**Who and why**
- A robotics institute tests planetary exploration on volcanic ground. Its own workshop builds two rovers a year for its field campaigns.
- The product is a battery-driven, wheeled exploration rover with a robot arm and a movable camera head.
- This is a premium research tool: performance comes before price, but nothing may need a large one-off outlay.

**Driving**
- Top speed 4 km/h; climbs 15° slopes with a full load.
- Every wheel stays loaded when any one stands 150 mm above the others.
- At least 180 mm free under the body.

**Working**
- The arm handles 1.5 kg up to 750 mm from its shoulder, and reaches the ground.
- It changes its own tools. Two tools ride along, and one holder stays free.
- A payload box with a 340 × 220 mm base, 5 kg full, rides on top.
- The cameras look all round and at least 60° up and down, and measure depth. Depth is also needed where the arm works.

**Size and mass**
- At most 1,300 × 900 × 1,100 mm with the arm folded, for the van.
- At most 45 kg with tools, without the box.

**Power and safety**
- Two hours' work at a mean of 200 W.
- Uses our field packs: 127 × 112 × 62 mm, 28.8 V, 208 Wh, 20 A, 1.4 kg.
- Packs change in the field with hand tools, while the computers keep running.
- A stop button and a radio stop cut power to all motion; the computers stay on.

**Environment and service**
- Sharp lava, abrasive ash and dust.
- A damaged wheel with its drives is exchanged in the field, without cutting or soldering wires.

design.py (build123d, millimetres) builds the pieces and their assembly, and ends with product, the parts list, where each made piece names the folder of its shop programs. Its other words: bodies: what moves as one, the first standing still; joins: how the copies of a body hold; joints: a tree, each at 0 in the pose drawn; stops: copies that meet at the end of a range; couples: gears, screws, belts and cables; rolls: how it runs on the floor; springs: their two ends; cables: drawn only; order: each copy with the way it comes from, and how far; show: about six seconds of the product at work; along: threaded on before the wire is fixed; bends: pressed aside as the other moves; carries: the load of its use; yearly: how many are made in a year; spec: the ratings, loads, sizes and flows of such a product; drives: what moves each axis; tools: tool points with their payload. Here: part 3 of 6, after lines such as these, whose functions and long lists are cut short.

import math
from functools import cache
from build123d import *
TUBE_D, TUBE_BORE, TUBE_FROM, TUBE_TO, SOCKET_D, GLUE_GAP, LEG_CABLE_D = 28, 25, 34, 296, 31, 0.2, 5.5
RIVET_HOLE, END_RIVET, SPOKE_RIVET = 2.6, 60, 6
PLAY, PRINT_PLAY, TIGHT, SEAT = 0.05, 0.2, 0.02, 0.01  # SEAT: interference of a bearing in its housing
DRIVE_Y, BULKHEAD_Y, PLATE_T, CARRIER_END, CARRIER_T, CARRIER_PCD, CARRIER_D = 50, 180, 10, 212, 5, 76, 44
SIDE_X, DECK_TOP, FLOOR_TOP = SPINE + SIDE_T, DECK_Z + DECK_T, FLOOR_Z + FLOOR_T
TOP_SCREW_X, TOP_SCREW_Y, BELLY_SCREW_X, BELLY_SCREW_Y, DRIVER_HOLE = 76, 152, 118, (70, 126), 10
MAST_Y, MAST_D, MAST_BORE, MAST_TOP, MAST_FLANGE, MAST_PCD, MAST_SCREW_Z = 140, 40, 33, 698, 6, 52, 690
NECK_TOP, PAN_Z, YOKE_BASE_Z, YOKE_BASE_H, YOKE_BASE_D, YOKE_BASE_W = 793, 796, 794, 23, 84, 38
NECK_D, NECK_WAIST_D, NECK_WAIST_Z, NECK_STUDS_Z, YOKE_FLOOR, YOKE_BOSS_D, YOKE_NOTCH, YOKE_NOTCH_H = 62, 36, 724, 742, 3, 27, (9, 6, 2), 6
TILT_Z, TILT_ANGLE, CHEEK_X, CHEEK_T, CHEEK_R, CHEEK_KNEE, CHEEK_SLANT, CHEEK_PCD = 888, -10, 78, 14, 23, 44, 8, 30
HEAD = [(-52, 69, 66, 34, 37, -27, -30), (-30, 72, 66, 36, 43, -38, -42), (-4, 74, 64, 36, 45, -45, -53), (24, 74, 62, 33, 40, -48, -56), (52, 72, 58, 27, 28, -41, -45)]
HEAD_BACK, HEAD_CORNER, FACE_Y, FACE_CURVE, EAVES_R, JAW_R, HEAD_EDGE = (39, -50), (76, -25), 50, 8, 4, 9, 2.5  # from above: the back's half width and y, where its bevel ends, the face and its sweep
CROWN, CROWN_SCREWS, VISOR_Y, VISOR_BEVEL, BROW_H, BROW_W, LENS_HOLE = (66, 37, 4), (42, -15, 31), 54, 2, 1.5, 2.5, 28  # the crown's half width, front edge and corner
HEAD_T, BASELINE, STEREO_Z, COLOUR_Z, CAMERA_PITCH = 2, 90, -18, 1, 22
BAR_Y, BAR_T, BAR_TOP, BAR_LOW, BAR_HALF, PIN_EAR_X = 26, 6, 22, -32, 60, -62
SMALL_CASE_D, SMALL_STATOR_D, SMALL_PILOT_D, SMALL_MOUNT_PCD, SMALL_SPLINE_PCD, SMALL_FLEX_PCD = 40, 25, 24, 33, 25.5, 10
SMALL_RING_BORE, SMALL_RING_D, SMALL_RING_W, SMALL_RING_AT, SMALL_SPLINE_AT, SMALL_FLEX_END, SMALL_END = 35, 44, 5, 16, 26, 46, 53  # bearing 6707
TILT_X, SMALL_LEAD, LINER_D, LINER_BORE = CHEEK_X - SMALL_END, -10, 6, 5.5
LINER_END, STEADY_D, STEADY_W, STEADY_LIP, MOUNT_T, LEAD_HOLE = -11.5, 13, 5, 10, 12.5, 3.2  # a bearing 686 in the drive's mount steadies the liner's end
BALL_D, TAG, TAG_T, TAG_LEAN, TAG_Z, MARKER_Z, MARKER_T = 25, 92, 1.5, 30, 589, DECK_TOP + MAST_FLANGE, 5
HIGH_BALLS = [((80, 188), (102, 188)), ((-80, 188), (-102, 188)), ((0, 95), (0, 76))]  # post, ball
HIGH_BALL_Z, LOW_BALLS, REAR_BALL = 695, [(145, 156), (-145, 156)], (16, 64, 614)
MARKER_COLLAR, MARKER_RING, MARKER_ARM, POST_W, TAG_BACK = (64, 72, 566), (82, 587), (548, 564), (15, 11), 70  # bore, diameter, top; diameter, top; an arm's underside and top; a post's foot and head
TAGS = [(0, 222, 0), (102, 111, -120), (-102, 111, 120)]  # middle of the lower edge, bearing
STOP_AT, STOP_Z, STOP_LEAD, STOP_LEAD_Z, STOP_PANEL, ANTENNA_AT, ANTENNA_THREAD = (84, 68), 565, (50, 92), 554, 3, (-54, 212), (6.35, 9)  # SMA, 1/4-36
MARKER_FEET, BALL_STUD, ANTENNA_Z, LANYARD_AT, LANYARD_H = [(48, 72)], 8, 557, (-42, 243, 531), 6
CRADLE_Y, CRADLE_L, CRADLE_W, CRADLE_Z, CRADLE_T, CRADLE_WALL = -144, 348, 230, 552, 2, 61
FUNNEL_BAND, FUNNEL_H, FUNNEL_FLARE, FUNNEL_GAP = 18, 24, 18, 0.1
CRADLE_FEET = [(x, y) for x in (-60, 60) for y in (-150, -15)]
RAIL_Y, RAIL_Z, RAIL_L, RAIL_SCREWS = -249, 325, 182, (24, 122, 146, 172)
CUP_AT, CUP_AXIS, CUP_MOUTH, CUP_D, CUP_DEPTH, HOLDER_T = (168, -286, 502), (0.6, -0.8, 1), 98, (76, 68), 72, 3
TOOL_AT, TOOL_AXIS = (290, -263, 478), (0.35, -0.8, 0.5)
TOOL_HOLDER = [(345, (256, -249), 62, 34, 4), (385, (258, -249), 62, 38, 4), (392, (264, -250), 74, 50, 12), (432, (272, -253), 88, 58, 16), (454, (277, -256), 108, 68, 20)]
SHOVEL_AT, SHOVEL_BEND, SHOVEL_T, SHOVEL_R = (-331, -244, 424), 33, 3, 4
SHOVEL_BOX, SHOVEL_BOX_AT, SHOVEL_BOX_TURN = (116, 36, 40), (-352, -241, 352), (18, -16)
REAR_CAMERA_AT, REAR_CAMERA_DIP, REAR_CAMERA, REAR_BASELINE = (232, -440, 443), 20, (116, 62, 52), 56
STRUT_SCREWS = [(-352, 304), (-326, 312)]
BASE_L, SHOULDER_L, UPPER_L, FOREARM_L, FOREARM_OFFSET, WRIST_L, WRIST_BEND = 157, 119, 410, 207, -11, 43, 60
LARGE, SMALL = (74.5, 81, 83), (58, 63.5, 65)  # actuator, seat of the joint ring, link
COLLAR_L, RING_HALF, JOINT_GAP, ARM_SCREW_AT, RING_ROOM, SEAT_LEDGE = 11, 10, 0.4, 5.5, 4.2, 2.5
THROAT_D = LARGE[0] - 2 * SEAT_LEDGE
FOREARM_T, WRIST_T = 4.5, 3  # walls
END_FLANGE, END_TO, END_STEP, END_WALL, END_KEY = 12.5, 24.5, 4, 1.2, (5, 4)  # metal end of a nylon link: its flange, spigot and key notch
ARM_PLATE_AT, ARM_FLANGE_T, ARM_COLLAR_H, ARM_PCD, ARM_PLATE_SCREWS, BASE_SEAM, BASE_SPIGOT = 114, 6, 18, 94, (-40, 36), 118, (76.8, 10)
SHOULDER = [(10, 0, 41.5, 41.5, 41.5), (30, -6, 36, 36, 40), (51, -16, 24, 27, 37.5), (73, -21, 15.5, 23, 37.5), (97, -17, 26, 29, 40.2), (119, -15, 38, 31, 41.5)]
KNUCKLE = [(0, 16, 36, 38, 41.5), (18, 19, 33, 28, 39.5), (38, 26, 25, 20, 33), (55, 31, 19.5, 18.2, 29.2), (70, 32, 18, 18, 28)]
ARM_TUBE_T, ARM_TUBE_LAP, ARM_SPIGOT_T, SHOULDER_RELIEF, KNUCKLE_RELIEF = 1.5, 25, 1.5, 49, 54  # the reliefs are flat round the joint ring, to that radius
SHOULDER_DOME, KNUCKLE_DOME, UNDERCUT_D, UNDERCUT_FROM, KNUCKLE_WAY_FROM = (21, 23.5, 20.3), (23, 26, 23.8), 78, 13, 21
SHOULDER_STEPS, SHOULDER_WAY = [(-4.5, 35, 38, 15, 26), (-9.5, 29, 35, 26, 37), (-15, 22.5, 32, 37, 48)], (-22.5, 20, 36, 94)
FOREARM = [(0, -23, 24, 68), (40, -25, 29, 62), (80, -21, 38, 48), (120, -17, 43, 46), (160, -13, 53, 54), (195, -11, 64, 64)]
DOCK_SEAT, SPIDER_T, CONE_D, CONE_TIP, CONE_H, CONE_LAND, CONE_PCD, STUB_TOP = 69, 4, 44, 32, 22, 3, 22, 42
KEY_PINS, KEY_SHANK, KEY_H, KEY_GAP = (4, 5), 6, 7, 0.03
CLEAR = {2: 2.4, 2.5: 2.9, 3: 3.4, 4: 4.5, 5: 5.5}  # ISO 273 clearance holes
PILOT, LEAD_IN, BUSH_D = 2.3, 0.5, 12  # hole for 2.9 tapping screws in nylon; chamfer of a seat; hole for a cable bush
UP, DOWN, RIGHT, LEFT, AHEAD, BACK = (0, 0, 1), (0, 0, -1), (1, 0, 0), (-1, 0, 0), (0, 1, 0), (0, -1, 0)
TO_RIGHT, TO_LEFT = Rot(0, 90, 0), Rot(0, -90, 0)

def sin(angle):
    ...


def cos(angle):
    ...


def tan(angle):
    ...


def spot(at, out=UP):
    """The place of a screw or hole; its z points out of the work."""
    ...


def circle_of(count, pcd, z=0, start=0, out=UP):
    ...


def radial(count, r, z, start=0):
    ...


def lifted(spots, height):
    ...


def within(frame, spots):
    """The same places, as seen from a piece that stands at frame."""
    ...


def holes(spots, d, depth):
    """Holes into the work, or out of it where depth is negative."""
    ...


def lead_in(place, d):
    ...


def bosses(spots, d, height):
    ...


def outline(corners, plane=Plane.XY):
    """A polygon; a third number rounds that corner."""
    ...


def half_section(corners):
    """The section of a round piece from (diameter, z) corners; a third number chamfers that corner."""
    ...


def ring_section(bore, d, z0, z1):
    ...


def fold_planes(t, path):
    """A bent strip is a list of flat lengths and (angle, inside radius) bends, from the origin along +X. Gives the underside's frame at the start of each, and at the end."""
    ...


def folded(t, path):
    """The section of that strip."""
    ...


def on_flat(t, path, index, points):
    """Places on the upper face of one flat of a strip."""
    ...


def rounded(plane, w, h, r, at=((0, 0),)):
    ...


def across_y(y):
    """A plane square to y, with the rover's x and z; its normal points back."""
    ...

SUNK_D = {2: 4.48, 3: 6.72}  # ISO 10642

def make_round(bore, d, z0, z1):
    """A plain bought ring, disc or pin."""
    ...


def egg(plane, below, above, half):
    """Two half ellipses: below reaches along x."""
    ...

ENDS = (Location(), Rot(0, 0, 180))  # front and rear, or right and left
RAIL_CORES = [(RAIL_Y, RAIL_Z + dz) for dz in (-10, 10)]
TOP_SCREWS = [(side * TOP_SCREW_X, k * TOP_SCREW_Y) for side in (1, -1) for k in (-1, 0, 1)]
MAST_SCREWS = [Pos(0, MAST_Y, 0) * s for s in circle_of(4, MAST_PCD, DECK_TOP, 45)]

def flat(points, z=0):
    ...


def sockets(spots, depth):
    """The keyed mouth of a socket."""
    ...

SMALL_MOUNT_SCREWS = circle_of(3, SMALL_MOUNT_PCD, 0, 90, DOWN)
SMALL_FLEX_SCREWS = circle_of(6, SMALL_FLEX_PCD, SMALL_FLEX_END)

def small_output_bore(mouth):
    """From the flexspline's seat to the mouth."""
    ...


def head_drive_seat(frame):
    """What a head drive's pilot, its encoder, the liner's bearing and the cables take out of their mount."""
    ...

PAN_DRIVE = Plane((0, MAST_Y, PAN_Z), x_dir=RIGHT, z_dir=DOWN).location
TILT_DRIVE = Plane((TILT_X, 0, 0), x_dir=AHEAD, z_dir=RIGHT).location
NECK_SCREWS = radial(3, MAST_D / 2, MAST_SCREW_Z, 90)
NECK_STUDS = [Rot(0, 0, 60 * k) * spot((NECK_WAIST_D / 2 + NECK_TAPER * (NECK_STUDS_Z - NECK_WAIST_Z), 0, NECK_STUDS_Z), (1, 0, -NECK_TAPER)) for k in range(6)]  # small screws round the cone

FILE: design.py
MARKER_SCREWS = circle_of(2, MAST_PCD + 2, MARKER_Z)


@cache
def make_mast():
    with BuildPart() as mast:
        revolve(half_section([(MAST_BORE, DECK_TOP), (66, DECK_TOP, 0.5), (66, MARKER_Z, 0.5), (MAST_D, MARKER_Z), (MAST_D, MAST_TOP, 1), (MAST_BORE, MAST_TOP, 0.5)]), Axis.Z)
        holes(circle_of(4, MAST_PCD, DECK_TOP, 45), CLEAR[4], -MAST_FLANGE)
        holes(MARKER_SCREWS, 3, MAST_FLANGE)
        holes(NECK_SCREWS, CLEAR[3], 5)
    return mast.part


@cache
def make_neck():
    with BuildPart() as neck:
        u = lambda z: PAN_Z - z
        revolve(half_section([(NECK_D, u(NECK_TOP), 0.5), (NECK_WAIST_D, u(NECK_WAIST_Z)), (48, u(718)), (48, u(708), 1), (MAST_BORE + 2, u(708)), (MAST_BORE + 2, u(MAST_TOP)), (MAST_BORE - 0.1, u(MAST_TOP)), (MAST_BORE - 0.1, u(680), 0.5),
                              (22, u(680)), (22, SMALL_FLEX_END + 3), *small_output_bore(u(NECK_TOP))]), Axis.Z)
        holes(SMALL_FLEX_SCREWS, CLEAR[2], -3)
        holes(within(PAN_DRIVE, [Pos(0, MAST_Y) * s for s in lifted(NECK_SCREWS, -3)]), 3, 7)
        holes(within(PAN_DRIVE, [Pos(0, MAST_Y) * s for s in NECK_STUDS]), 2, 6)
    return neck.part


YOKE_TOP = YOKE_BASE_Z + YOKE_BASE_H
CHEEK_FOOT_SCREWS = [(side * 13, YOKE_BASE_Z + 12 - TILT_Z) for side in (-1, 1)]
YOKE_LID_SCREWS = [(side * 62, -side * 13.5) for side in (-1, 1)]
YOKE_NOTCHES = [(side * (CHEEK_X - 6), end * YOKE_BASE_W / 2) for side in (-1, 1) for end in (-1, 1)]
YOKE_NOTCH_SCREWS = [spot((x, y - math.copysign(YOKE_NOTCH[1] / 2, y), z), (0, y, 0)) for x, y in YOKE_NOTCHES for z in (YOKE_BASE_Z + YOKE_NOTCH_H / 2, YOKE_TOP - YOKE_NOTCH_H / 2)]


def yoke_plan(z):
    with BuildSketch(Plane.XY.offset(z)) as plan:
        Circle(YOKE_BASE_D / 2)
        Rectangle(2 * CHEEK_X, YOKE_BASE_W)
        fillet(plan.vertices().filter_by(lambda v: 30 < abs(v.X) < YOKE_BASE_D / 2 - 1), 12)
    return plan.sketch


@cache
def make_yoke_base():
    with BuildPart() as base:
        extrude(yoke_plan(YOKE_BASE_Z), YOKE_BASE_H)
        with BuildSketch(Plane.XY.offset(PAN_Z + YOKE_FLOOR)):
            Circle(YOKE_BASE_D / 2 - 6)
            Rectangle(2 * CHEEK_X + 2, 14)
        extrude(amount=YOKE_BASE_H, mode=Mode.SUBTRACT)
        bosses(flat([(0, 0)], PAN_Z), YOKE_BOSS_D, MOUNT_T)
        holes(flat([(0, 0)], PAN_Z), SMALL_CASE_D + 1, PAN_Z - YOKE_BASE_Z)
        head_drive_seat(Pos(0, -MAST_Y) * PAN_DRIVE)
        holes(circle_of(3, SMALL_MOUNT_PCD, PAN_Z, -90), CLEAR[2.5], -YOKE_FLOOR)
        holes(flat(YOKE_LID_SCREWS, YOKE_TOP), 2.5, 8)
        holes([spot((side * CHEEK_X, y, TILT_Z + z), (side, 0, 0)) for side in (-1, 1) for y, z in CHEEK_FOOT_SCREWS], 3, 10)
        for z, way in ((YOKE_TOP, -1), (YOKE_BASE_Z, 1)):
            extrude(rounded(Plane.XY.offset(z), *YOKE_NOTCH, YOKE_NOTCHES), way * YOKE_NOTCH_H, mode=Mode.SUBTRACT)
        holes(YOKE_NOTCH_SCREWS, 2, 6)
    return base.part


@cache
def make_yoke_lid():
    with BuildPart() as lid:
        extrude(yoke_plan(0), 1)
        holes(flat(YOKE_LID_SCREWS), CLEAR[2.5], -1)
    return lid.part


CHEEK_L, CHEEK_COVER_T, CHEEK_BEND_R = TILT_Z - YOKE_BASE_Z, 1, 20
CHEEK_TANGENT = CHEEK_BEND_R * tan(CHEEK_SLANT / 2)
CHEEK_COVER = [CHEEK_R + CHEEK_KNEE - CHEEK_TANGENT, (-CHEEK_SLANT, CHEEK_BEND_R), 48]
CHEEK_COVER_PLACE = Pos(-CHEEK_R, 0, CHEEK_T)
CHEEK_RIM = [(CHEEK_R + (CHEEK_R - 3) * cos(a), (CHEEK_R - 3) * sin(a)) for a in (72, 108, 144, 180, 216, 252, 288)] + [(CHEEK_R + x, side * 15.5) for x in (22, 37) for side in (-1, 1)]
CHEEK_COVER_SCREWS = on_flat(CHEEK_COVER_T, CHEEK_COVER, 0, CHEEK_RIM) + on_flat(CHEEK_COVER_T, CHEEK_COVER, 2, [(s, side * 15.5) for s in (8, 24) for side in (-1, 1)])
CHEEK_SCREWS = circle_of(4, CHEEK_PCD, 0, 45)
CHEEK_CHANNEL, CHEEK_PORTS = (40, 0, 96, 14, 6), flat([(0, 0), (CHEEK_L - 15, 0)])


def cheek_outline(plane, x):
    """The plane's x runs down the cheek; the tilt axis lies at the given x."""
    with BuildSketch(plane) as sketch:
        with Locations((x, 0)):
            Circle(CHEEK_R)
            Rectangle(CHEEK_L, YOKE_BASE_W, align=(Align.MIN, Align.CENTER))
        fillet(sketch.vertices().filter_by_position(Axis.X, x + 5, x + CHEEK_R - 1), 20)
    return sketch.sketch


@cache
def make_cheek():
    with BuildPart() as cheek:
        extrude(outline([(-CHEEK_R - 1, 0), (CHEEK_L, 0), (CHEEK_L, CHEEK_T - (CHEEK_L - CHEEK_KNEE) * tan(CHEEK_SLANT)), (CHEEK_KNEE, CHEEK_T, CHEEK_BEND_R), (-CHEEK_R - 1, CHEEK_T)], Plane.XZ), CHEEK_R + 1, both=True)
        extrude(cheek_outline(Plane.XY, 0), CHEEK_T, mode=Mode.INTERSECT)
        extrude(rounded(Plane.XY.offset(3), *CHEEK_CHANNEL[2:], [CHEEK_CHANNEL[:2]]), CHEEK_T, mode=Mode.SUBTRACT)  # cable channel
        holes(CHEEK_PORTS, BUSH_D, -3)
        feet = flat([(-z, y) for y, z in CHEEK_FOOT_SCREWS])
        holes(CHEEK_SCREWS + feet, CLEAR[3], -4)
        holes(lifted(CHEEK_SCREWS + feet, 4), 6, -CHEEK_T)
        holes([CHEEK_COVER_PLACE * s for s in lifted(CHEEK_COVER_SCREWS, -CHEEK_COVER_T)], 2, 6)
    return cheek.part


@cache
def make_cheek_cover():
    with BuildPart() as cover:
        extrude(folded(CHEEK_COVER_T, CHEEK_COVER), CHEEK_R + 1, both=True)
        extrude(cheek_outline(Plane.XY.offset(-CHEEK_T), CHEEK_R), 2 * CHEEK_T, mode=Mode.INTERSECT)
        holes(CHEEK_COVER_SCREWS, CLEAR[2], CHEEK_COVER_T)
    return cover.part


@cache
def make_tilt_hub():
    with BuildPart() as hub:
        revolve(half_section([(50, 14, 0.5), (50, SMALL_END, 0.5), (16, SMALL_END), (16, SMALL_FLEX_END + 3), *small_output_bore(14)]), Axis.Z)
        holes(SMALL_FLEX_SCREWS, CLEAR[2], -3)
        holes(lifted(CHEEK_SCREWS, SMALL_END), 3, 9)
    return hub.part


@cache
def make_tilt_pin():
    """z runs inward from the left cheek."""
    with BuildPart() as pin:
        shoulder = CHEEK_X + PIN_EAR_X
        revolve(half_section([(0, 0), (50, 0, 0.5), (50, 7, 0.5), (10, 7), (10, shoulder), (8, shoulder), (8, shoulder + 5.5, 0.4), (0, shoulder + 5.5)]), Axis.Z)
        holes(CHEEK_SCREWS, 3, -7)
    return pin.part


CAMERAS = [(-BASELINE / 2, STEREO_Z), (0, COLOUR_Z), (BASELINE / 2, STEREO_Z)]
CAMERA_HOLES = [(s * CAMERA_PITCH / 2, s * CAMERA_PITCH / 2) for s in (-1, 1)]
EAR_T, CAMERA_SOCKET, CAMERA_PLUG_AT = 7, (0, 14, 3), (-27, 1.3, 0)
BACK_SHELL_SCREWS = [spot((x, -12, BAR_LOW), DOWN) for x in (TILT_X - EAR_T / 2, PIN_EAR_X + EAR_T / 2)]
FRONT_SHELL_SCREWS = [spot((x, BAR_Y + BAR_T / 2, BAR_LOW), DOWN) for x in (-20, 10)]
TOP_SHELL_SCREWS = [spot((side * CROWN_SCREWS[0], *CROWN_SCREWS[1:])) for side in (-1, 1)]


def camera_place(x, z):
    """Its y is the side with the socket: up on the stereo pair, down on the colour camera, toward the open side of the bar."""
    return Plane((x, BAR_Y + BAR_T, z), x_dir=LEFT if x else RIGHT, z_dir=AHEAD).location


@cache
def make_camera_bar():
    with BuildPart() as bar:
        ears = [(TILT_X, BAR_Y, 6.5), (TILT_X, -22), (TILT_X - MOUNT_T, -22), (TILT_X - MOUNT_T, BAR_Y, 6.5), (PIN_EAR_X + EAR_T, BAR_Y, 6.5), (PIN_EAR_X + EAR_T, -22), (PIN_EAR_X, -22)]
        extrude(outline([(PIN_EAR_X, BAR_Y + BAR_T), (BAR_HALF, BAR_Y + BAR_T), (BAR_HALF, BAR_Y), *ears], Plane.XY.offset(BAR_LOW)), BAR_TOP - BAR_LOW)
        head_drive_seat(TILT_DRIVE)
        holes([TILT_DRIVE * s for s in SMALL_MOUNT_SCREWS], CLEAR[2.5], -MOUNT_T)
        holes([spot((PIN_EAR_X, 0, 0), LEFT)], 16 - SEAT, EAR_T)
        holes([Pos(PIN_EAR_X - TILT_X, 0, 0) * TILT_DRIVE * s for s in SMALL_MOUNT_SCREWS], 7, EAR_T)  # way in for the driver
        for x, z in CAMERAS:
            holes([camera_place(x, z) * s for s in flat(CAMERA_HOLES)], 2, BAR_T)
        holes(BACK_SHELL_SCREWS + FRONT_SHELL_SCREWS, 2.5, 8)
    return bar.part


@cache
def make_camera():
    with BuildPart() as camera:
        extrude(rounded(Plane.XY, 28, 28, 2), 6)
        revolve(half_section([(0, 6), (20, 6), (20, 11), (27, 11), (27, 23, 0.6), (21, 23), (19, 20), (12, 21), (0, 21.6)]), Axis.Z)
        holes(flat(CAMERA_HOLES), CLEAR[2], -6)
        extrude(outline([(-4, -2), (4, -2), (4, 1), (3, 2), (-4, 2)], Plane(CAMERA_SOCKET, x_dir=RIGHT, z_dir=AHEAD)), -4, mode=Mode.SUBTRACT)  # keyed socket
    return camera.part


def head_section(y, eaves, jaw, eaves_z, crown, jaw_z, chin, wall):
    """Four arcs: a domed crown, sides that draw in toward the jaw, and a round chin."""
    eaves, jaw, eaves_z, crown, jaw_z, chin = eaves - wall, jaw - wall, eaves_z - wall, crown - wall, jaw_z + wall, chin + wall
    with BuildSketch(across_y(y)) as section:
        with BuildLine():
            ThreePointArc((-eaves, eaves_z), (0, crown), (eaves, eaves_z))
            ThreePointArc((-jaw, jaw_z), (0, chin), (jaw, jaw_z))
            for side in (-1, 1):
                ThreePointArc((side * eaves, eaves_z), (side * (eaves - 0.3), 0), (side * jaw, jaw_z))
        make_face()
        fillet(section.vertices().group_by(Axis.Y)[-1], EAVES_R - wall)
        fillet(section.vertices().group_by(Axis.Y)[0], JAW_R - wall)
    return section.sketch


def head_plan(wall):
    """From above: a flat back with two bevels, and a face that sweeps round."""
    (back, rear), (wide, bevel) = HEAD_BACK, HEAD_CORNER
    with BuildSketch(Plane.XY.offset(-CHEEK_X)) as plan:
        with BuildLine():
            face = ThreePointArc((wide, FACE_Y - FACE_CURVE - wall), (0, FACE_Y - wall), (-wide, FACE_Y - FACE_CURVE - wall))
            Polyline(face @ 1, (-wide, bevel + 1.2 * wall), (-back, rear + wall), (back, rear + wall), (wide, bevel + 1.2 * wall), face @ 0)
        make_face()
        fillet(plan.vertices().group_by(Axis.Y)[0], 20)
    return plan.sketch


@cache
def head_body(wall):
    with BuildPart() as body:
        loft([head_section(*row, wall) for row in HEAD])
        extrude(head_plan(wall), 2 * CHEEK_X, mode=Mode.INTERSECT)
        if not wall:
            upright = [e for f in body.faces() if f.geom_type != GeomType.BSPLINE for e in f.edges()]
            fillet([e for e in upright if sum(e.is_same(other) for other in upright) == 1], HEAD_EDGE)
    return body.part


def head_parting(gap):
    """What lies on the back shell's side of the seam: all behind the tilt axis, and the crown."""
    half, front, r = CROWN
    with BuildPart() as side:
        extrude(rounded(across_y(gap), 3 * CHEEK_X, 2 * CHEEK_X, 1), CHEEK_X)
        extrude(rounded(Plane.XY.offset(BAR_TOP), 2 * (half + gap), 2 * (front + gap), r + gap), CHEEK_X)
    return side.part


@cache
def head_shell():
    with BuildPart() as shell:
        add(head_body(0))
        for out in (TO_RIGHT, TO_LEFT):
            add(out * head_boss())
        add(head_body(HEAD_T), mode=Mode.SUBTRACT)
        holes([spot((CHEEK_X, 0, 0), RIGHT)], 52, 2 * CHEEK_X)
    return shell.part


def head_boss():
    """The raised ring round the tilt axis."""
    with BuildPart() as boss:
        revolve(half_section([(0, 60), (62, 60), (62, CHEEK_X - 5), (56, CHEEK_X - 1), (0, CHEEK_X - 1)]), Axis.Z)
    return boss.part


def shell_screw_bosses(screws):
    """Bosses from the screws' seats out to the skin."""
    with BuildPart() as posts:
        bosses(screws, 9, 30)
        add(head_body(HEAD_T / 2), mode=Mode.INTERSECT)
    return posts.part


@cache
def make_head_back():
    with BuildPart() as back:
        add(head_shell())
        add(head_parting(-PRINT_PLAY), mode=Mode.INTERSECT)
        add(shell_screw_bosses(BACK_SHELL_SCREWS + TOP_SHELL_SCREWS))
        for screws, clear, seat, sunk in ((BACK_SHELL_SCREWS, CLEAR[2.5], 3, 5.2), (TOP_SHELL_SCREWS, CLEAR[3], 2, 6)):
            holes(screws, clear, -seat)
            holes(lifted(screws, seat), sunk, -30)
    return back.part


def visor_outline(y, inset=0):
    half = [(9, -21, 5), (29, -37, 8), (53, -37, 10), (65, -20, 12), (65, -2, 12), (52, 15, 10), (22, 20, 90)]
    return offset(outline(half + [(-x, z, r) for x, z, r in half[::-1]], across_y(y)), -inset, mode=Mode.PRIVATE)


@cache
def make_head_front():
    x, y, z = CROWN_SCREWS
    with BuildPart() as tabs:  # they reach back under the crown
        for side in (-1, 1):
            extrude(outline([(side * (x - 4), y - 4, 3), (side * (x + 6), y - 4, 3), (side * (CROWN[0] + 1), 2), (side * CHEEK_X, 2), (side * CHEEK_X, 14), (side * (CROWN[0] - 6), 14), (side * (x - 4), y + 6, 3)], Plane.XY.offset(z - 1.7)), -3.2)
        add(head_body(HEAD_T / 2), mode=Mode.INTERSECT)
        bosses(TOP_SHELL_SCREWS, 7, -5.6)
    with BuildPart() as front:
        add(head_shell())
        add(head_parting(PRINT_PLAY), mode=Mode.SUBTRACT)
        add([tabs.part, shell_screw_bosses(FRONT_SHELL_SCREWS)])
        holes(FRONT_SHELL_SCREWS, CLEAR[2.5], -3)
        holes(lifted(FRONT_SHELL_SCREWS, 3), 5.2, -30)
        holes(TOP_SHELL_SCREWS, PILOT, 8)
        holes([camera_place(x, z) * Pos(0, 0, 8) for x, z in CAMERAS], LENS_HOLE, -20)
    return front.part


@cache
def make_visor():
    """Its back follows the face; a bevelled brow stands round it, and a bezel round each lens."""
    with BuildPart() as visor:
        extrude(visor_outline(VISOR_Y + BROW_H), FACE_CURVE + 7)
        chamfer(visor.faces().sort_by(Axis.Y)[-1].edges(), VISOR_BEVEL)
        extrude(visor_outline(VISOR_Y, VISOR_BEVEL + BROW_W), BROW_H, dir=AHEAD, mode=Mode.SUBTRACT)
        bosses([spot((x, VISOR_Y - 1, z), AHEAD) for x, z in CAMERAS], LENS_HOLE + 4, 2)
        extrude(head_plan(0), 2 * CHEEK_X, mode=Mode.SUBTRACT)
        holes([camera_place(x, z) for x, z in CAMERAS], LENS_HOLE, -30)
    return visor.part


# ================================================================ Deck fittings
def tag_place(x, y, bearing):
    """A tag plate's middle; z is its outward normal."""
    return Pos(x, y, TAG_Z) * Rot(0, 0, bearing + 180) * Rot(90 - TAG_LEAN, 0, 0) * Pos(0, TAG / 2, 0)


BALL_PLACES = [Pos(*REAR_BALL) * Pos(0, 0, -BALL_D / 2)] + [Pos(*ball, HIGH_BALL_Z - BALL_D / 2) for _, ball in HIGH_BALLS] + [Pos(*ball, MARKER_Z + MARKER_T) for ball in LOW_BALLS]
POST_SCREWS = flat([post for post, _ in HIGH_BALLS], HIGH_BALL_Z - BALL_D / 2)


def bar_between(a, b, width, top):
    """The plan of a flat arm with round ends."""
    with BuildSketch(Plane.XY.offset(top)) as plan:
        SlotArc(Edge.make_line(a, b), width)
    return plan.sketch


@cache
def make_marker_frame():
    """A collar round the mast. Three cranked arms rise from it as posts, three brackets carry the tag plates, and flat arms the low balls, the stop button and the antenna."""
    (bore, d, shoulder), (ring, ring_top), (low, high), (foot, head) = MARKER_COLLAR, MARKER_RING, MARKER_ARM, POST_W
    top, floor, mast = HIGH_BALL_Z - BALL_D / 2, MARKER_Z + MARKER_T, Pos(0, MAST_Y)
    with BuildPart() as frame:
        add(mast * make_round(0, d, MARKER_Z, shoulder))
        add(mast * make_round(0, ring, shoulder, ring_top))
        for post, ball in HIGH_BALLS:
            out = Vector(post) - mast.position
            r, crank = out.length, min(16, out.length - d / 2)
            side = [(bore / 2 - 2, low), (r + foot / 2 - crank, low, 4), (r + foot / 2, low + crank, 4), (r + head / 2, top - 2), (r - head / 2, top - 2), (r - foot / 2, high + crank / 2), (r - foot / 2 - crank / 2, high), (bore / 2 - 2, high)]
            extrude(outline(side, Plane(mast.position, x_dir=out, z_dir=out.cross(Vector(UP)))), head / 2, both=True)
            extrude(bar_between(post, ball, 17, top), -6)
        for (post, _), ball in zip(HIGH_BALLS, LOW_BALLS):
            extrude(bar_between((Vector(post) * 0.8 + mast.position * 0.2), ball, 14, floor), -MARKER_T)
        extrude(bar_between(HIGH_BALLS[2][0], REAR_BALL[:2], 12, REAR_BALL[2] - BALL_D / 2), -6)
        for x, y, bearing in TAGS:
            extrude(rounded(Plane(tag_place(x, y, bearing)), TAG_BACK, TAG_BACK, 4), -3)
            inward = Plane(Pos(x, y, TAG_Z) * Rot(0, 0, bearing) * Plane((0, 0, 0), x_dir=BACK, z_dir=LEFT).location)
            reach, behind = math.hypot(x, y - MAST_Y) - bore / 2 + 4, lambda up: (up * tan(TAG_LEAN) + 1.5, up)
            extrude(outline([(3, shoulder + 2 - TAG_Z), (reach, shoulder + 2 - TAG_Z), (reach, shoulder + 8 - TAG_Z), (20, shoulder + 8 - TAG_Z, 6), (20, 18), behind(20), behind(4)], inward), 24, both=True)
            extrude(outline([(12, shoulder + 4 - TAG_Z), (reach, shoulder + 4 - TAG_Z), (reach, -4), (46, 2), behind(52), behind(18)], inward), 2, both=True)
        for a, b in zip([(18, MAST_Y - 26), *MARKER_FEET], [*MARKER_FEET, STOP_AT]):
            extrude(bar_between(a, b, 16, floor), -MARKER_T)
        bosses(flat([STOP_AT], MARKER_Z), 28, STOP_Z - MARKER_Z)
        extrude(rounded(Plane.XY.offset(STOP_Z - 2), 56, 44, 8, [STOP_AT]), 2)
        bosses(flat(MARKER_FEET, DECK_TOP), 14, MAST_FLANGE)
        extrude(bar_between((ANTENNA_AT[0], MAST_Y + 34), ANTENNA_AT, 18, ANTENNA_Z), -MARKER_T)
        x, y, z = LANYARD_AT
        extrude(outline([(y - 44, ANTENNA_Z - MARKER_T), (y - 44, ANTENNA_Z - 1), (y - 22, ANTENNA_Z - 1, 3), (y - 13, z), (y + 8, z), (y + 8, z - 12, 3), (y - 14, z - 12, 3), (y - 26, ANTENNA_Z - MARKER_T, 2)], Plane.YZ.offset(x)), 5, both=True)
        bosses(lifted(BALL_PLACES, -1), 9, -BALL_STUD - 1)
        holes([mast * spot((0, 0, floor))], bore, floor - ring_top - 1)
        holes(flat([(0, MAST_Y)], MARKER_Z), MAST_D + 1, -MARKER_T)
        holes(lifted(MAST_SCREWS, MAST_FLANGE), 8, -MARKER_T)
        holes([mast * s for s in MARKER_SCREWS], CLEAR[3], -MARKER_T)
        holes(flat([STOP_AT], STOP_Z), 16.2, STOP_PANEL)
        holes(flat([STOP_AT], STOP_Z - STOP_PANEL), 23, 30)
        holes([spot((*STOP_AT, STOP_LEAD_Z), Vector(STOP_LEAD) - Vector(STOP_AT))], 5, -15)
        holes(flat(MARKER_FEET, DECK_TOP), CLEAR[4], -MAST_FLANGE - MARKER_T)
        holes(BALL_PLACES, 3.3, BALL_STUD + 2)
        holes(POST_SCREWS + [spot(LANYARD_AT)], PILOT, 11)
        holes(flat([ANTENNA_AT], ANTENNA_Z), 6.5, MARKER_T)
    return frame.part


@cache
def make_tag_plate():
    with BuildPart() as plate:
        extrude(rounded(Plane.XY, TAG, TAG, 1.5), TAG_T)
    return plate.part


@cache
def make_marker_ball():
    with BuildPart() as ball:
        with Locations((0, 0, BALL_D / 2 - 0.7)):
            Sphere(BALL_D / 2)
        split(bisect_by=Plane.XY)
        bosses(flat([(0, 0)]), 4, -BALL_STUD)
    return ball.part


@cache
def make_stop_button():
    with BuildPart() as button:
        revolve(half_section([(0, -17), (16, -17), (16, 0), (20, 0), (20, 3), (16, 3), (16, 6), (29, 7), (29, 12, 2), (0, 13)]), Axis.Z)
    return button.part


@cache
def make_antenna():
    with BuildPart() as antenna:
        d, length = ANTENNA_THREAD
        revolve(half_section([(0, -length), (d, -length), (d, 0), (11, 0), (11, 12), (0, 12)]), Axis.Z)
        rod = spot((4, 0, 13), (-cos(8), 0, sin(8)))
        bosses([rod], 15, 80)
        bosses([rod], 12.5, 318)
    return antenna.part


CRADLE_R = 3
CRADLE_TOP = CRADLE_T + CRADLE_R + CRADLE_WALL
CRADLE = [CRADLE_WALL, (90, CRADLE_R), CRADLE_W - 2 * (CRADLE_R + CRADLE_T), (90, CRADLE_R), CRADLE_WALL]
CRADLE_FLOOR = fold_planes(CRADLE_T, CRADLE)[2] * Pos(CRADLE[2] / 2, 0, 0)
CRADLE_END = [20, (90, CRADLE_R), CRADLE_WALL - CRADLE_T]
CRADLE_END_SCREWS = on_flat(CRADLE_T, CRADLE_END, 0, [(8, y) for y in (-85, 0, 85)])
# The rivets of one funnel, from inside the cradle
FUNNEL_RIVET_Z = CRADLE_TOP - FUNNEL_BAND / 2 - 1
FUNNEL_SIDE_RIVETS = [spot((side * (CRADLE_W / 2 - CRADLE_T), y, FUNNEL_RIVET_Z), (-side, 0, 0)) for side in (-1, 1) for y in (104, 156)]
FUNNEL_END_RIVETS = [spot((x, CRADLE_L / 2 - CRADLE_T, FUNNEL_RIVET_Z), BACK) for x in (-85, 0, 85)]
CRADLE_END_PLACES = [end * Rot(0, 0, 90) * Pos(CRADLE_L / 2 - 20 - CRADLE_R - CRADLE_T, 0, CRADLE_T) for end in ENDS]


def cradle_notch():
    """The cut-out of both sides, from the middle of the floor."""
    return outline([(-114, 110), (-92, 62, 30), (-55, 14, 50), (55, 14, 50), (92, 62, 30), (114, 110)], Plane.YZ)


@cache
def make_cradle():
    with BuildPart() as cradle:
        extrude(folded(CRADLE_T, CRADLE), CRADLE_L / 2, both=True)
        extrude(CRADLE_FLOOR * cradle_notch(), CRADLE_W, both=True, mode=Mode.SUBTRACT)
        extrude(rounded(Plane(CRADLE_FLOOR), 150, 76, 15, [(0, -85), (0, 68)]), CRADLE_T, mode=Mode.SUBTRACT)
        holes([CRADLE_FLOOR * s for s in flat([(x, y - CRADLE_Y) for x, y in CRADLE_FEET])], CLEAR[4], -CRADLE_T)
        holes([CRADLE_FLOOR * s for s in flat([(x, y - CRADLE_Y) for x, y in TOP_SCREWS])], DRIVER_HOLE, -CRADLE_T)
        holes([CRADLE_FLOOR * place * s for place in CRADLE_END_PLACES for s in CRADLE_END_SCREWS], RIVET_HOLE, 2 * CRADLE_T)
        holes([CRADLE_FLOOR * end * s for end in ENDS for s in FUNNEL_SIDE_RIVETS], RIVET_HOLE, CRADLE_T)
    return cradle.part


@cache
def make_cradle_end():
    with BuildPart() as end:
        extrude(folded(CRADLE_T, CRADLE_END), CRADLE_W / 2, both=True)
        side = CRADLE_W / 2 - CRADLE_T - 0.2
        half = [(side - 3, -1), (side - 3, 6), (side, 9), (side, CRADLE_TOP)]
        extrude(outline(half + [(-y, z) for y, z in half[::-1]], Plane.YZ), 60, both=True, mode=Mode.INTERSECT)
        holes(CRADLE_END_SCREWS + within(CRADLE_END_PLACES[0], FUNNEL_END_RIVETS), RIVET_HOLE, CRADLE_T)
    return end.part


@cache
def make_cradle_funnel():
    """A flared rim with closed corners, which leads a box in. It sits on the walls of one end, and its band is riveted round them."""
    level = lambda z, out: rounded(Plane.XY.offset(z), CRADLE_W + 2 * out, CRADLE_L + 2 * out, 0.5 if out < 1 else 2.5)
    band, lip = FUNNEL_GAP + CRADLE_T, CRADLE_TOP + FUNNEL_H
    with BuildPart() as funnel:
        loft([level(CRADLE_TOP - FUNNEL_BAND, band), level(CRADLE_TOP, band), level(lip, FUNNEL_FLARE + 0.8)], ruled=True)
        with Locations((0, 0, CRADLE_TOP)):
            Box(CRADLE_W + 2 * FUNNEL_GAP, CRADLE_L + 2 * FUNNEL_GAP, FUNNEL_BAND, align=(Align.CENTER, Align.CENTER, Align.MAX), mode=Mode.SUBTRACT)
        loft([level(CRADLE_TOP, -CRADLE_T), level(CRADLE_TOP + 1, -CRADLE_T), level(lip, FUNNEL_FLARE - CRADLE_T)], ruled=True, mode=Mode.SUBTRACT)
        extrude(cradle_notch(), CRADLE_W, both=True, mode=Mode.SUBTRACT)
        split(bisect_by=Plane.XZ, keep=Keep.BOTTOM)
        holes(FUNNEL_SIDE_RIVETS + FUNNEL_END_RIVETS, RIVET_HOLE, CRADLE_T + band)
    return funnel.part


# ================================================================ Tool rails, holders, tools and the rear cameras
def rail_corners():
    """A 20 x 40 slotted aluminium profile."""
    slot = [(-3, 0), (-3, -2), (-5.5, -2), (-5.5, -3.5), (-3, -6), (3, -6), (5.5, -3.5), (5.5, -2), (3, -2), (3, 0)]
    side = [(10, -20)] + [(10 + depth, z + along) for z in (-10, 10) for along, depth in slot] + [(10, 20)]
    return side + [(-y, -z) for y, z in side]


RAIL_TOP_SCREWS = [spot((x, 0, 20)) for x in RAIL_SCREWS]


@cache
def make_tool_rail():
    with BuildPart() as rail:
        extrude(outline(rail_corners(), Plane.YZ), RAIL_L, dir=RIGHT)
        holes([spot((0, 0, z - RAIL_Z), LEFT) for _, z in RAIL_CORES], 5, 16)
        holes(RAIL_TOP_SCREWS, 4, 13)
    return rail.part


RAIL_TOP = RAIL_Z + 20
HOLDER_FOOT_T = 6


def rail_screws(side, first):
    return flat([(side * (SIDE_X + x), RAIL_Y) for x in RAIL_SCREWS[first:first + 2]], RAIL_TOP)


def holder_foot(side, first):
    """A plate on the rail, under a pair of screws."""
    screws = rail_screws(side, first)
    a, b = (s.position for s in screws)
    extrude(rounded(Plane((a + b) / 2), (b - a).length + 16, 24, 4), HOLDER_FOOT_T)
    return screws


def facing(at, axis):
    return Plane(at, x_dir=Vector(UP).cross(Vector(axis)), z_dir=axis)


CUP, TOOL = facing(CUP_AT, CUP_AXIS), facing(TOOL_AT, TOOL_AXIS)
SHOVEL_STUB = facing(SHOVEL_AT, (0, -cos(SHOVEL_BEND), sin(SHOVEL_BEND)))
SHANK_D, SHANK_L, MAGNET_D, MAGNET_T = 26, 30, 14, 3


@cache
def make_cup_holder():
    """The empty holder: a deep cup with a flared mouth, long slots, and a slit down one side."""
    (top, bottom), wall = CUP_D, 2 * HOLDER_T
    with BuildPart() as cup:
        revolve(half_section([(0, -CUP_DEPTH), (bottom, -CUP_DEPTH, 3), (top, -16), (top + 8, -7), (CUP_MOUTH, -2), (CUP_MOUTH - 2, 1), (top + 4, -4), (top - wall, -15), (bottom - wall, 4 - CUP_DEPTH), (0, 4 - CUP_DEPTH)]), Axis.Z)
        for k in range(1, 10):
            extrude(rounded(Plane(Rot(0, 0, 36 * k) * Plane.YZ.offset(20).location), 5, 44, 2, [(0, -38)]), 25, mode=Mode.SUBTRACT)
        extrude(rounded(Plane.YZ.offset(20), 9, 80, 4, [(0, -20)]), 35, mode=Mode.SUBTRACT)
    with BuildPart() as holder:
        add(CUP.location * cup.part)
        screws = holder_foot(1, 0)
        foot = Plane((screws[0].position + screws[1].position) / 2).offset(HOLDER_FOOT_T - 1)
        loft([rounded(foot, 54, 22, 3), rounded(CUP.offset(2 - CUP_DEPTH), 34, 30, 3)])
        holes(screws, CLEAR[4], -HOLDER_FOOT_T)
    return holder.part


def tool_socket(seat):
    """The bore that takes a tool's shank, and the seat of the magnet that keeps it there."""
    face = seat.offset(-SHOVEL_T).location
    holes([face], SHANK_D + 0.5, SHANK_L - SHOVEL_T)
    holes([seat.offset(-SHANK_L).location], MAGNET_D + 0.3, MAGNET_T)
    holes([face * s for s in STUB_SCREWS], 6.5, -3)  # the screw heads key the tool


def bevelled(z, at, w, depth, bevel, wall=0):
    x, y, cut = w / 2 - wall, depth / 2 - wall, bevel - 0.6 * wall
    quarter = [(x, y - cut), (x - cut, y)]
    half = quarter + [(-a, b) for a, b in quarter[::-1]]
    return outline(half + [(-a, -b) for a, b in half], Plane((*at, z)))


@cache
def make_tool_holder():
    """A box on the rail's end flares into a faceted funnel; the socket stands on its rim."""
    face = TOOL.offset(-SHOVEL_T)
    with BuildPart() as holder:
        loft([bevelled(*row) for row in TOOL_HOLDER], ruled=True)
        screws = holder_foot(1, 2)
        loft([bevelled(z + HOLDER_FOOT_T * (k == 0), *row, HOLDER_T) for k, (z, *row) in enumerate(TOOL_HOLDER)], ruled=True, mode=Mode.SUBTRACT)
        extrude(rounded(face, 56, 56, 14), -SHANK_L - 3)
        extrude(rounded(face, 56, 30, 4, [(0, -29)]), -SHANK_L - 3)
        extrude(rounded(face, 90, 90, 4), 60, mode=Mode.SUBTRACT)  # the blade's way out
        tool_socket(TOOL)
        holes(screws, CLEAR[4], -HOLDER_FOOT_T)
    return holder.part


@cache
def make_shovel_holder():
    """An arm from the rail's end carries a hollow box, and a pedestal on that the socket."""
    length, depth, high = SHOVEL_BOX
    place, face = Plane(Pos(*SHOVEL_BOX_AT) * Rot(*SHOVEL_BOX_TURN, 0)), SHOVEL_STUB.offset(-SHOVEL_T)
    with BuildPart() as holder:
        screws = holder_foot(-1, 2)
        end = -SIDE_X - RAIL_L
        extrude(outline([(end + 3, RAIL_TOP), (end + 3, RAIL_TOP + 14), (end - 56, RAIL_TOP + 30), (end - 56, RAIL_TOP - 2), (end - 1, RAIL_TOP - 22), (end - 1, RAIL_TOP)], across_y(RAIL_Y)), 11, both=True)
        extrude(rounded(place, length, depth, 3), high / 2, both=True)
        extrude(rounded(face, 56, 56, 14), -SHANK_L - 3)
        loft([rounded(Plane(place.location * Pos(26, 2, high / 2 - 2)), 46, 26, 3), rounded(Plane(face.offset(-SHANK_L / 2 - 3).origin), 44, 22, 3)])
        extrude(rounded(Plane(place.location * Plane((-6, HOLDER_T - depth / 2, 0), x_dir=RIGHT, z_dir=AHEAD).location), length - 12 - 2 * HOLDER_T, high - 2 * HOLDER_T, 2), depth, mode=Mode.SUBTRACT)
        tool_socket(SHOVEL_STUB)
        holes(screws, CLEAR[4], -HOLDER_FOOT_T)
    return holder.part


STUB_SCREWS = circle_of(3, 44, 0, 90, DOWN)
STUB_FLOOR = STUB_TOP - CONE_H - 0.5
STUB_KEYS = circle_of(2, CONE_PCD, STUB_FLOOR, 90)


@cache
def make_tool_stub():
    """The passive half of the dock: it seats on the cone, two unequal pins key it one way round, and the fingers close behind its collar."""
    with BuildPart() as stub:
        revolve(half_section([(MAGNET_D + 0.1, -SHANK_L), (SHANK_D, -SHANK_L, 2), (SHANK_D, 0), (60, 0), (60, 10), (52, 18), (42, 20), (42, 29), (50, 33), (50, STUB_TOP, 1.5),
                              (CONE_D, STUB_TOP, 0.5), (CONE_D, STUB_TOP - CONE_LAND), (CONE_TIP - 0.3, STUB_FLOOR), (MAGNET_D + 0.1, STUB_FLOOR)]), Axis.Z)
        holes(STUB_SCREWS, 3, 9)
        for place, d in zip(STUB_KEYS, KEY_PINS):
            holes([place], d + 0.1, KEY_H + 1)
            lead_in(place, d + 0.1)
    return stub.part


# A flat of the shovel is its outline and its flaps. A flap is the corner at which its edge begins, from and to along that edge, its angle, and its own flat, with x outward and y along the edge
SCOOP_SIDE = ([(0, 0), (14, 0, 4), (14, 28, 4), (0, 28)], [])
SHOVEL_SCOOP = ([(0, 0), (18, 5), (48, 11), (62, 18, 8), (62, 48, 8), (48, 57), (18, 51), (0, 46)], [(1, 1, 29, -70, SCOOP_SIDE), (5, 1, 29, -70, SCOOP_SIDE)])
SHOVEL_BLADE = ([(0, 0), (92, 16), (92, 62), (0, 42)], [(1, 0, 46, -15, SHOVEL_SCOOP)])

SHOVEL_WING = ([(0, 0), (12, 0, 3), (16, 92, 3), (0, 92)], [])
SHOVEL_WEB = ([(0, 0), (20, 0, 4), (12, 66, 4), (0, 66)], [])
SHOVEL_LIP = ([(0, 0), (9, 0, 3), (9, 38, 3), (0, 38)], [])
SHOVEL = ([(-36, -2, 20), (-27, -36, 6), (26, -36), (26, -29, 3), (38, -29, 3), (38, -42), (80, -42), (80, -34), (30, 32), (22, 34), (-80, 46, 4), (-86, 34, 4), (-56, 20, 20)],
          [(1, 15, 53, 75, SHOVEL_LIP), (5, 0, 42, -SHOVEL_BEND, SHOVEL_BLADE), (7, 12, 78, -90, SHOVEL_WEB), (9, 4, 96, 80, SHOVEL_WING)])
BLADE_PLACE = Pos(0, 0, -SHOVEL_T)


def flap_root(corners, k, start):
    """Where a flap's bend starts, on the flat that carries it."""
    (x0, y0, *_), (x1, y1, *_) = corners[k:k + 2]
    return Pos(x0, y0) * Rot(0, 0, math.degrees(math.atan2(y1 - y0, x1 - x0)) - 90) * Pos(0, start)


def add_flat(sheet, frame):
    corners, flaps = sheet
    extrude(outline(corners, Plane(frame)), SHOVEL_T)
    for k, start, end, angle, flap in flaps:
        root, bend = frame * flap_root(corners, k, start), [(angle, SHOVEL_R)]
        extrude(root * folded(SHOVEL_T, bend), end - start, dir=Plane(root).y_dir)
        add_flat(flap, root * fold_planes(SHOVEL_T, bend)[1])


def blade_hub():
    holes(flat([(0, 0)]), SHANK_D + 0.4, -SHOVEL_T)
    holes(STUB_SCREWS, CLEAR[3], SHOVEL_T)


@cache
def make_shovel():
    """One sheet: a flanged wing over the stub, a web down its side, and a blade that ends in a scoop."""
    with BuildPart() as shovel:
        add_flat(SHOVEL, Location())
        blade_hub()
    return shovel.part


@cache
def make_scraper():
    with BuildPart() as scraper:
        extrude(outline([(-30, 32, 20), (30, 32, 20), (40, -42, 3), (-40, -42, 3)]), SHOVEL_T)
        blade_hub()
    return scraper.part


REAR_CAMERA_PLACE = Pos(*REAR_CAMERA_AT) * Rot(90 + REAR_CAMERA_DIP, 0, 0)  # z is the line of sight
REAR_CAMERAS = [(side * REAR_BASELINE / 2, -4) for side in (-1, 1)]
REAR_PLUG_AT = (0, -4, -16)
REAR_BACK_SCREWS = [spot((sx * (REAR_CAMERA[0] / 2 - 5), sy * (REAR_CAMERA[2] / 2 - 5), -REAR_CAMERA[1] / 2), DOWN) for sx, sy in ((1, 1), (-1, -1), (1, -1), (-1, 1))]
STRUT_TOP_SCREWS = [spot((x, -REAR_CAMERA[2] / 2, -8), BACK) for x in (-26, 26)]


@cache
def make_rear_camera_housing():
    w, depth, h = REAR_CAMERA
    with BuildPart() as housing:
        extrude(rounded(Plane.XY.offset(-depth / 2), w, h, 5), depth)
        chamfer(housing.faces().sort_by(Axis.Z)[-1].edges(), 2)
        extrude(rounded(Plane.XY.offset(-depth / 2), w - 18, h - 6, 3), depth - 8, mode=Mode.SUBTRACT)
        with Locations((0, h / 2, -10)):
            with GridLocations(9, 0, 10, 1):
                Box(3, 10, 40)
        for x, y in REAR_CAMERAS:
            holes(flat([(x, y)], depth / 2), 16, 8)  # way in for the plug
            holes(flat([(x + dx, y + dy) for dx, dy in CAMERA_HOLES], depth / 2), CLEAR[2], 8)
        holes(REAR_BACK_SCREWS, PILOT, 10)
        bosses(lifted(STRUT_TOP_SCREWS, -2), 8, -6)
        holes(STRUT_TOP_SCREWS, PILOT, 8)
    return housing.part


@cache
def make_rear_camera_back():
    with BuildPart() as back:
        extrude(rounded(Plane.XY, REAR_CAMERA[0], REAR_CAMERA[2], 5), 2)
        holes(lifted(REAR_BACK_SCREWS, -REAR_CAMERA[1] / 2), CLEAR[3], 2)
        holes(flat([REAR_PLUG_AT[:2]]), 9, -2)
    return back.part


@cache
def make_rear_camera():
    with BuildPart() as camera:
        extrude(rounded(Plane.XY, 28, 28, 2), 6)
        revolve(half_section([(0, 6), (27, 6), (27, 14), (30, 14), (30, 30, 0.6), (24, 30), (20, 24), (0, 25)]), Axis.Z)
        holes(flat(CAMERA_HOLES), 2, -6)
        sockets([spot((0, 0, 0), DOWN)], 4)
    return camera.part


@cache
def make_lens_ring():
    with BuildPart() as ring:
        revolve(half_section([(41, 0), (49, 0), (49, 9, 2), (31, 12), (31, 9), (41, 7)]), Axis.Z)
    return ring.part


@cache
def make_camera_strut():
    with BuildPart() as strut:
        screws = [spot((SIDE_X, y, z), RIGHT) for y, z in STRUT_SCREWS]
        foot = Plane((screws[0].position + screws[1].position) / 2, x_dir=screws[1].position - screws[0].position, z_dir=RIGHT)
        top = Plane(REAR_CAMERA_PLACE * Plane((0, -REAR_CAMERA[2] / 2, -8), x_dir=RIGHT, z_dir=BACK).location)
        extrude(rounded(foot, 42, 34, 4), 6)
        extrude(rounded(top, 66, 36, 4), 4)
        knee = Vector(112, -408, 370)
        bar = lambda at: rounded(Plane(at, x_dir=AHEAD, z_dir=RIGHT), 34, 26, 4)
        loft([rounded(Plane(foot.offset(5).origin, x_dir=AHEAD, z_dir=RIGHT), 16, 26, 4), bar(knee)])
        elbow = top.offset(22).origin
        loft([bar(knee), bar(elbow - Vector(60, 0, 0)), bar(elbow + Vector(15, 0, 0))], ruled=True)
        extrude(rounded(top, 28, 24, 4), 24)
        holes(screws, CLEAR[4], -6)
        holes(lifted(screws, 6), 8, -120)
        tops = [REAR_CAMERA_PLACE * s for s in STRUT_TOP_SCREWS]
        holes(tops, CLEAR[3], -3)
        holes(lifted(tops, 3), 6.5, -50)
    return strut.part


# ================================================================ Arm
# Each joint's frame has z along its axis, from the actuator's case to its output
SHOULDER_JOINT = Pos(0, 0, SHOULDER_L) * TO_RIGHT
ELBOW_JOINT = Pos(0, 0, UPPER_L) * TO_LEFT
FOREARM_JOINT = Pos(FOREARM_OFFSET, 0, FOREARM_L)
WRIST_JOINT = Pos(0, 0, WRIST_L) * Rot(WRIST_BEND, 0, 0) * Pos(0, 0, WRIST_L)
FLIP = Rot(180, 0, 0)


def actuator_screws(size, r, pairs=(90,)):
    """Four on a small actuator. A large one has eight holes and takes six screws: of the two further pairs, the one that a driver reaches."""
    return radial(4, r, ARM_SCREW_AT, 45) + [s for start in pairs if size == LARGE for s in radial(2, r, ARM_SCREW_AT, start)]


@cache
def make_actuator(size, way):
    """The case (way -1) or the output (way 1) of a bought actuator."""
    d = size[0]
    with BuildPart() as half:
        revolve(half_section([(0, 0.05 * way), (d, 0.05 * way), (d, COLLAR_L * way, 0.5), (d - 20, COLLAR_L * way), (d - 20, (19 if size == SMALL else 22) * way, 2), (0, (19 if size == SMALL else 22) * way)]), Axis.Z)
        holes([(FLIP if way < 0 else Location()) * s for s in actuator_screws(size, d / 2, (0, 90))], 3, 7)
    return half.part


@cache
def collar(size):
    """A link's end, from the joint's plane along z."""
    with BuildPart() as end:
        revolve(half_section([(0, JOINT_GAP), (size[2], JOINT_GAP), (size[2], COLLAR_L + 3), (size[2] - 12, COLLAR_L + 6), (0, COLLAR_L + 6)]), Axis.Z)
    return end.part


@cache
def throat(size):
    """The opening through that end, round the actuator's boss."""
    d, deep = size[0], 24 if size == LARGE else 20
    with BuildPart() as room:
        revolve(half_section([(0, 0), (d - 2 * SEAT_LEDGE, 0), (d - 2 * SEAT_LEDGE, 15), (d - 18, deep), (0, deep)]), Axis.Z)
    return room.part


@cache
def collar_room(size, pair):
    """What the actuator, its countersunk screws and the joint ring take out of that end."""
    bore, seat = size[0] + PLAY, size[1]
    with BuildPart() as room:
        revolve(half_section([(0, 0), (bore + 1, 0), (bore + 1, JOINT_GAP), (bore, JOINT_GAP + LEAD_IN), (bore, COLLAR_L), (0, COLLAR_L)]), Axis.Z)
        revolve(ring_section(seat, seat + 2 * RING_ROOM, -RING_HALF, RING_HALF), Axis.Z)
        with Locations(*actuator_screws(size, seat / 2 - 0.25, [pair])):
            add(countersink())
    return room.part


@cache
def countersink():
    with BuildPart() as tool:
        revolve(half_section([(0, -5), (CLEAR[3], -5), (CLEAR[3], (CLEAR[3] - SUNK_D[3]) / 2), (SUNK_D[3], 0), (SUNK_D[3], 2), (0, 2)]), Axis.Z)
    return tool.part


@cache
def dome(height, wall):
    """The rounded end of a link, over a large actuator."""
    r, z = LARGE[2] / 2 - wall * 1.2, COLLAR_L + 3
    with BuildPart() as cap:
        with BuildSketch(Plane.XZ):
            with BuildLine():
                Polyline((0, height - wall), (0, z - 1), (r, z - 1), (r, z))
                Bezier((r, z), (r, z + (height - wall - z) * 0.75), (r * 0.7, height - wall), (0, height - wall))
            make_face()
        revolve(axis=Axis.Z)
    return cap.part


def forearm_loft(wall, fullness=0.55):
    """fullness: 0.55 gives ellipses, 1 nearly rectangles."""
    with BuildPart() as body:
        for z, x, thick, wide in FOREARM:
            a, b = thick / 2 - wall, wide / 2 - wall
            with BuildSketch(Plane((x, 0, z))):
                with BuildLine():
                    for u, v in ((a, b), (-a, b), (-a, -b), (a, -b)):
                        Bezier((u, 0), (u, v * fullness), (u * fullness, v), (0, v))
                make_face()
        loft()
    return body.part


# The ends of each link: frame and actuator
LINK_ENDS = {"Shoulder": [(Location(), LARGE), (SHOULDER_JOINT * FLIP, LARGE)], "Knuckle": [(TO_RIGHT, LARGE)],
             "Forearm": [(TO_LEFT, LARGE), (FOREARM_JOINT * FLIP, SMALL)], "Wrist": [(Location(), SMALL), (WRIST_JOINT * FLIP, SMALL)]}


def link_section(z, x, *sizes):
    return egg(Plane((x, 0, z)), *sizes)


def tube_section(z, inside=0):
    """The upper arm's oval, or one that lies so far within it."""
    _, x, thick, _, wide = KNUCKLE[-1]
    with BuildSketch(Plane((x, 0, z))) as oval:
        Ellipse(thick - inside, wide - inside)
    return oval.sketch


def milled_skin(rows, end, frame, relief):
    """A link flows from its sections into a dome over the actuator; the joint ring's seat stands on a flat."""
    seat, away = LARGE[1], 1 if end is rows[0] else -1
    with BuildSketch(Plane.XY.offset(end[0])) as half:
        add(link_section(0, *end[1:]))
        Rectangle(2 * seat, seat, align=(Align.CENTER, Align.MAX), mode=Mode.SUBTRACT)
    with BuildPart() as skin:
        loft([link_section(*row) for row in rows])
        revolve(half.sketch, Axis((0, 0, end[0]), (-away, 0, 0)), 180)
        holes([frame * Pos(0, 0, RING_HALF)], 2 * relief, relief)
        add(frame * make_round(0, seat, JOINT_GAP, RING_HALF))
    return skin.part


@cache
def shoulder_skin():
    with BuildPart() as skin:
        add(milled_skin(SHOULDER, SHOULDER[-1], SHOULDER_JOINT * FLIP, SHOULDER_RELIEF))
        add(make_round(0, LARGE[1], JOINT_GAP, RING_HALF))
    return skin.part


@cache
def knuckle_skin():
    with BuildPart() as skin:
        add(milled_skin(KNUCKLE, KNUCKLE[0], TO_RIGHT, KNUCKLE_RELIEF))
        extrude(link_section(*KNUCKLE[-1]), ARM_TUBE_LAP)
    return skin.part


def dome_room(undercut, straight, rise):
    r = THROAT_D / 2
    with BuildPart() as room:
        with BuildSketch(Plane.YZ):
            with BuildLine():
                Polyline((0, straight + rise), (0, 0), (r, 0), (r, straight))
                EllipticalCenterArc((0, straight), r, rise, start_angle=0, arc_size=90)
            make_face()
        revolve(axis=Axis.Z)
        add(make_round(0, UNDERCUT_D, UNDERCUT_FROM, undercut))
    return room.part


@cache
def make_shoulder():
    with BuildPart() as link:
        add(shoulder_skin())
        add([collar_room(LARGE, 0), *[SHOULDER_JOINT * FLIP * room for room in (collar_room(LARGE, 90), dome_room(*SHOULDER_DOME))]], mode=Mode.SUBTRACT)
        holes([Location()], THROAT_D, -SHOULDER_STEPS[0][3])
        for x, thick, wide, low, high in SHOULDER_STEPS:
            with BuildSketch(Plane((x, 0, low))):
                Ellipse(thick, wide)
            extrude(amount=high - low, mode=Mode.SUBTRACT)
        x, thick, wide, depth = SHOULDER_WAY
        extrude(rounded(Plane.XY, thick, wide, thick / 2 - 1, [(x, 0)]), depth, mode=Mode.SUBTRACT)
    return link.part


@cache
def make_knuckle():
    """One at each end of the upper arm. Its oval spigot is bonded into the tube with epoxy, at about 1 MPa under the peak torque."""
    end = KNUCKLE[-1][0]
    with BuildPart() as link:
        add(knuckle_skin())
        extrude(tube_section(end, -1), ARM_TUBE_LAP, mode=Mode.SUBTRACT)
        extrude(tube_section(end, ARM_TUBE_T + GLUE_GAP / 2), ARM_TUBE_LAP)
        chamfer(link.edges().group_by(Axis.Z)[-1], LEAD_IN)
        extrude(tube_section(KNUCKLE_WAY_FROM, ARM_TUBE_T + GLUE_GAP / 2 + ARM_SPIGOT_T), UPPER_L, mode=Mode.SUBTRACT)
        add([TO_RIGHT * room for room in (collar_room(LARGE, 90), dome_room(*KNUCKLE_DOME))], mode=Mode.SUBTRACT)
    return link.part


@cache
def make_arm_tube():
    end = KNUCKLE[-1][0]
    with BuildPart() as tube:
        extrude(tube_section(end), UPPER_L - 2 * end)
        extrude(tube_section(end, ARM_TUBE_T), UPPER_L - 2 * end, mode=Mode.SUBTRACT)
    return tube.part


def end_key(size, play):
    """The notch in a link end's spigot, or the nylon key that enters it."""
    with BuildPart() as key:
        with Locations(((END_STEP - size[0]) / 2 + END_WALL + 1, 0, END_TO - END_KEY[1] + play)):
            Box(END_WALL + 2, END_KEY[0] - 2 * play, END_KEY[1] + 1, align=(Align.MAX, Align.CENTER, Align.MIN))
    return key.part


@cache
def make_link_end(size):
    """It takes the actuator's seat and the countersunk screws in metal; its spigot is bonded into the link with epoxy, at under 1 MPa of shear."""
    d, seat, link = size
    spigot, bore = d - END_STEP, d - END_STEP - 2 * END_WALL
    with BuildPart() as end:
        revolve(half_section([(d + PLAY, JOINT_GAP, LEAD_IN), (seat, JOINT_GAP), (seat, RING_HALF), (link, RING_HALF), (link, END_FLANGE), (spigot, END_FLANGE), (spigot, END_TO, 0.4), (bore, END_TO),
                              (bore, COLLAR_L), (d + PLAY, COLLAR_L)]), Axis.Z)
        with Locations(*actuator_screws(size, seat / 2 - 0.25)):
            add(countersink(), mode=Mode.SUBTRACT)
        add(end_key(size, 0), mode=Mode.SUBTRACT)
    return end.part


@cache
def end_room(size):
    """What that end, its glue and the joint ring take out of the nylon."""
    ring, flange, socket = size[1] + 2 * RING_ROOM, size[2] + GLUE_GAP, size[0] - END_STEP + GLUE_GAP
    with BuildPart() as room:
        revolve(half_section([(0, 0), (ring, 0), (ring, RING_HALF), (flange, RING_HALF), (flange, END_FLANGE), (socket, END_FLANGE, LEAD_IN), (socket, END_TO + 0.5), (0, END_TO + 0.5)]), Axis.Z)
        add(end_key(size, PRINT_PLAY), mode=Mode.SUBTRACT)
    return room.part


def nylon_link(body, hollow, ends):
    """A sintered link: its wall is filled out round the spigot of each end."""
    with BuildPart() as room:
        add(hollow)
        for frame, size in ends:
            add(frame * make_round(0, size[2] + 2 * FOREARM_T, 0, END_TO), mode=Mode.SUBTRACT)
    with BuildPart() as link:
        add(body)
        add([room.part, *[frame * end_room(size) for frame, size in ends]], mode=Mode.SUBTRACT)
    return link.part


BASE_PORT = spot((0, 38, 28), AHEAD)
ARM_COLLAR_SCREWS = circle_of(4, ARM_PCD, ARM_PLATE_AT + PLATE_T, 45)


@cache
def make_arm_base():
    """A cover for the cables under the flange; it carries no load."""
    with BuildPart() as base:
        d, bore = LARGE[2], BASE_SPIGOT[0] + GLUE_GAP
        revolve(half_section([(0, 0), (72, 0, 3), (73, 12), (76, 13), (d - 1, 70), (d, BASE_SEAM), (bore, BASE_SEAM, 0.5), (bore, 100), (d - 7, 70), (70, 14), (66, 3), (0, 3)]), Axis.Z)
        holes(lifted([BASE_PORT], 3), 14, 12)
    return base.part
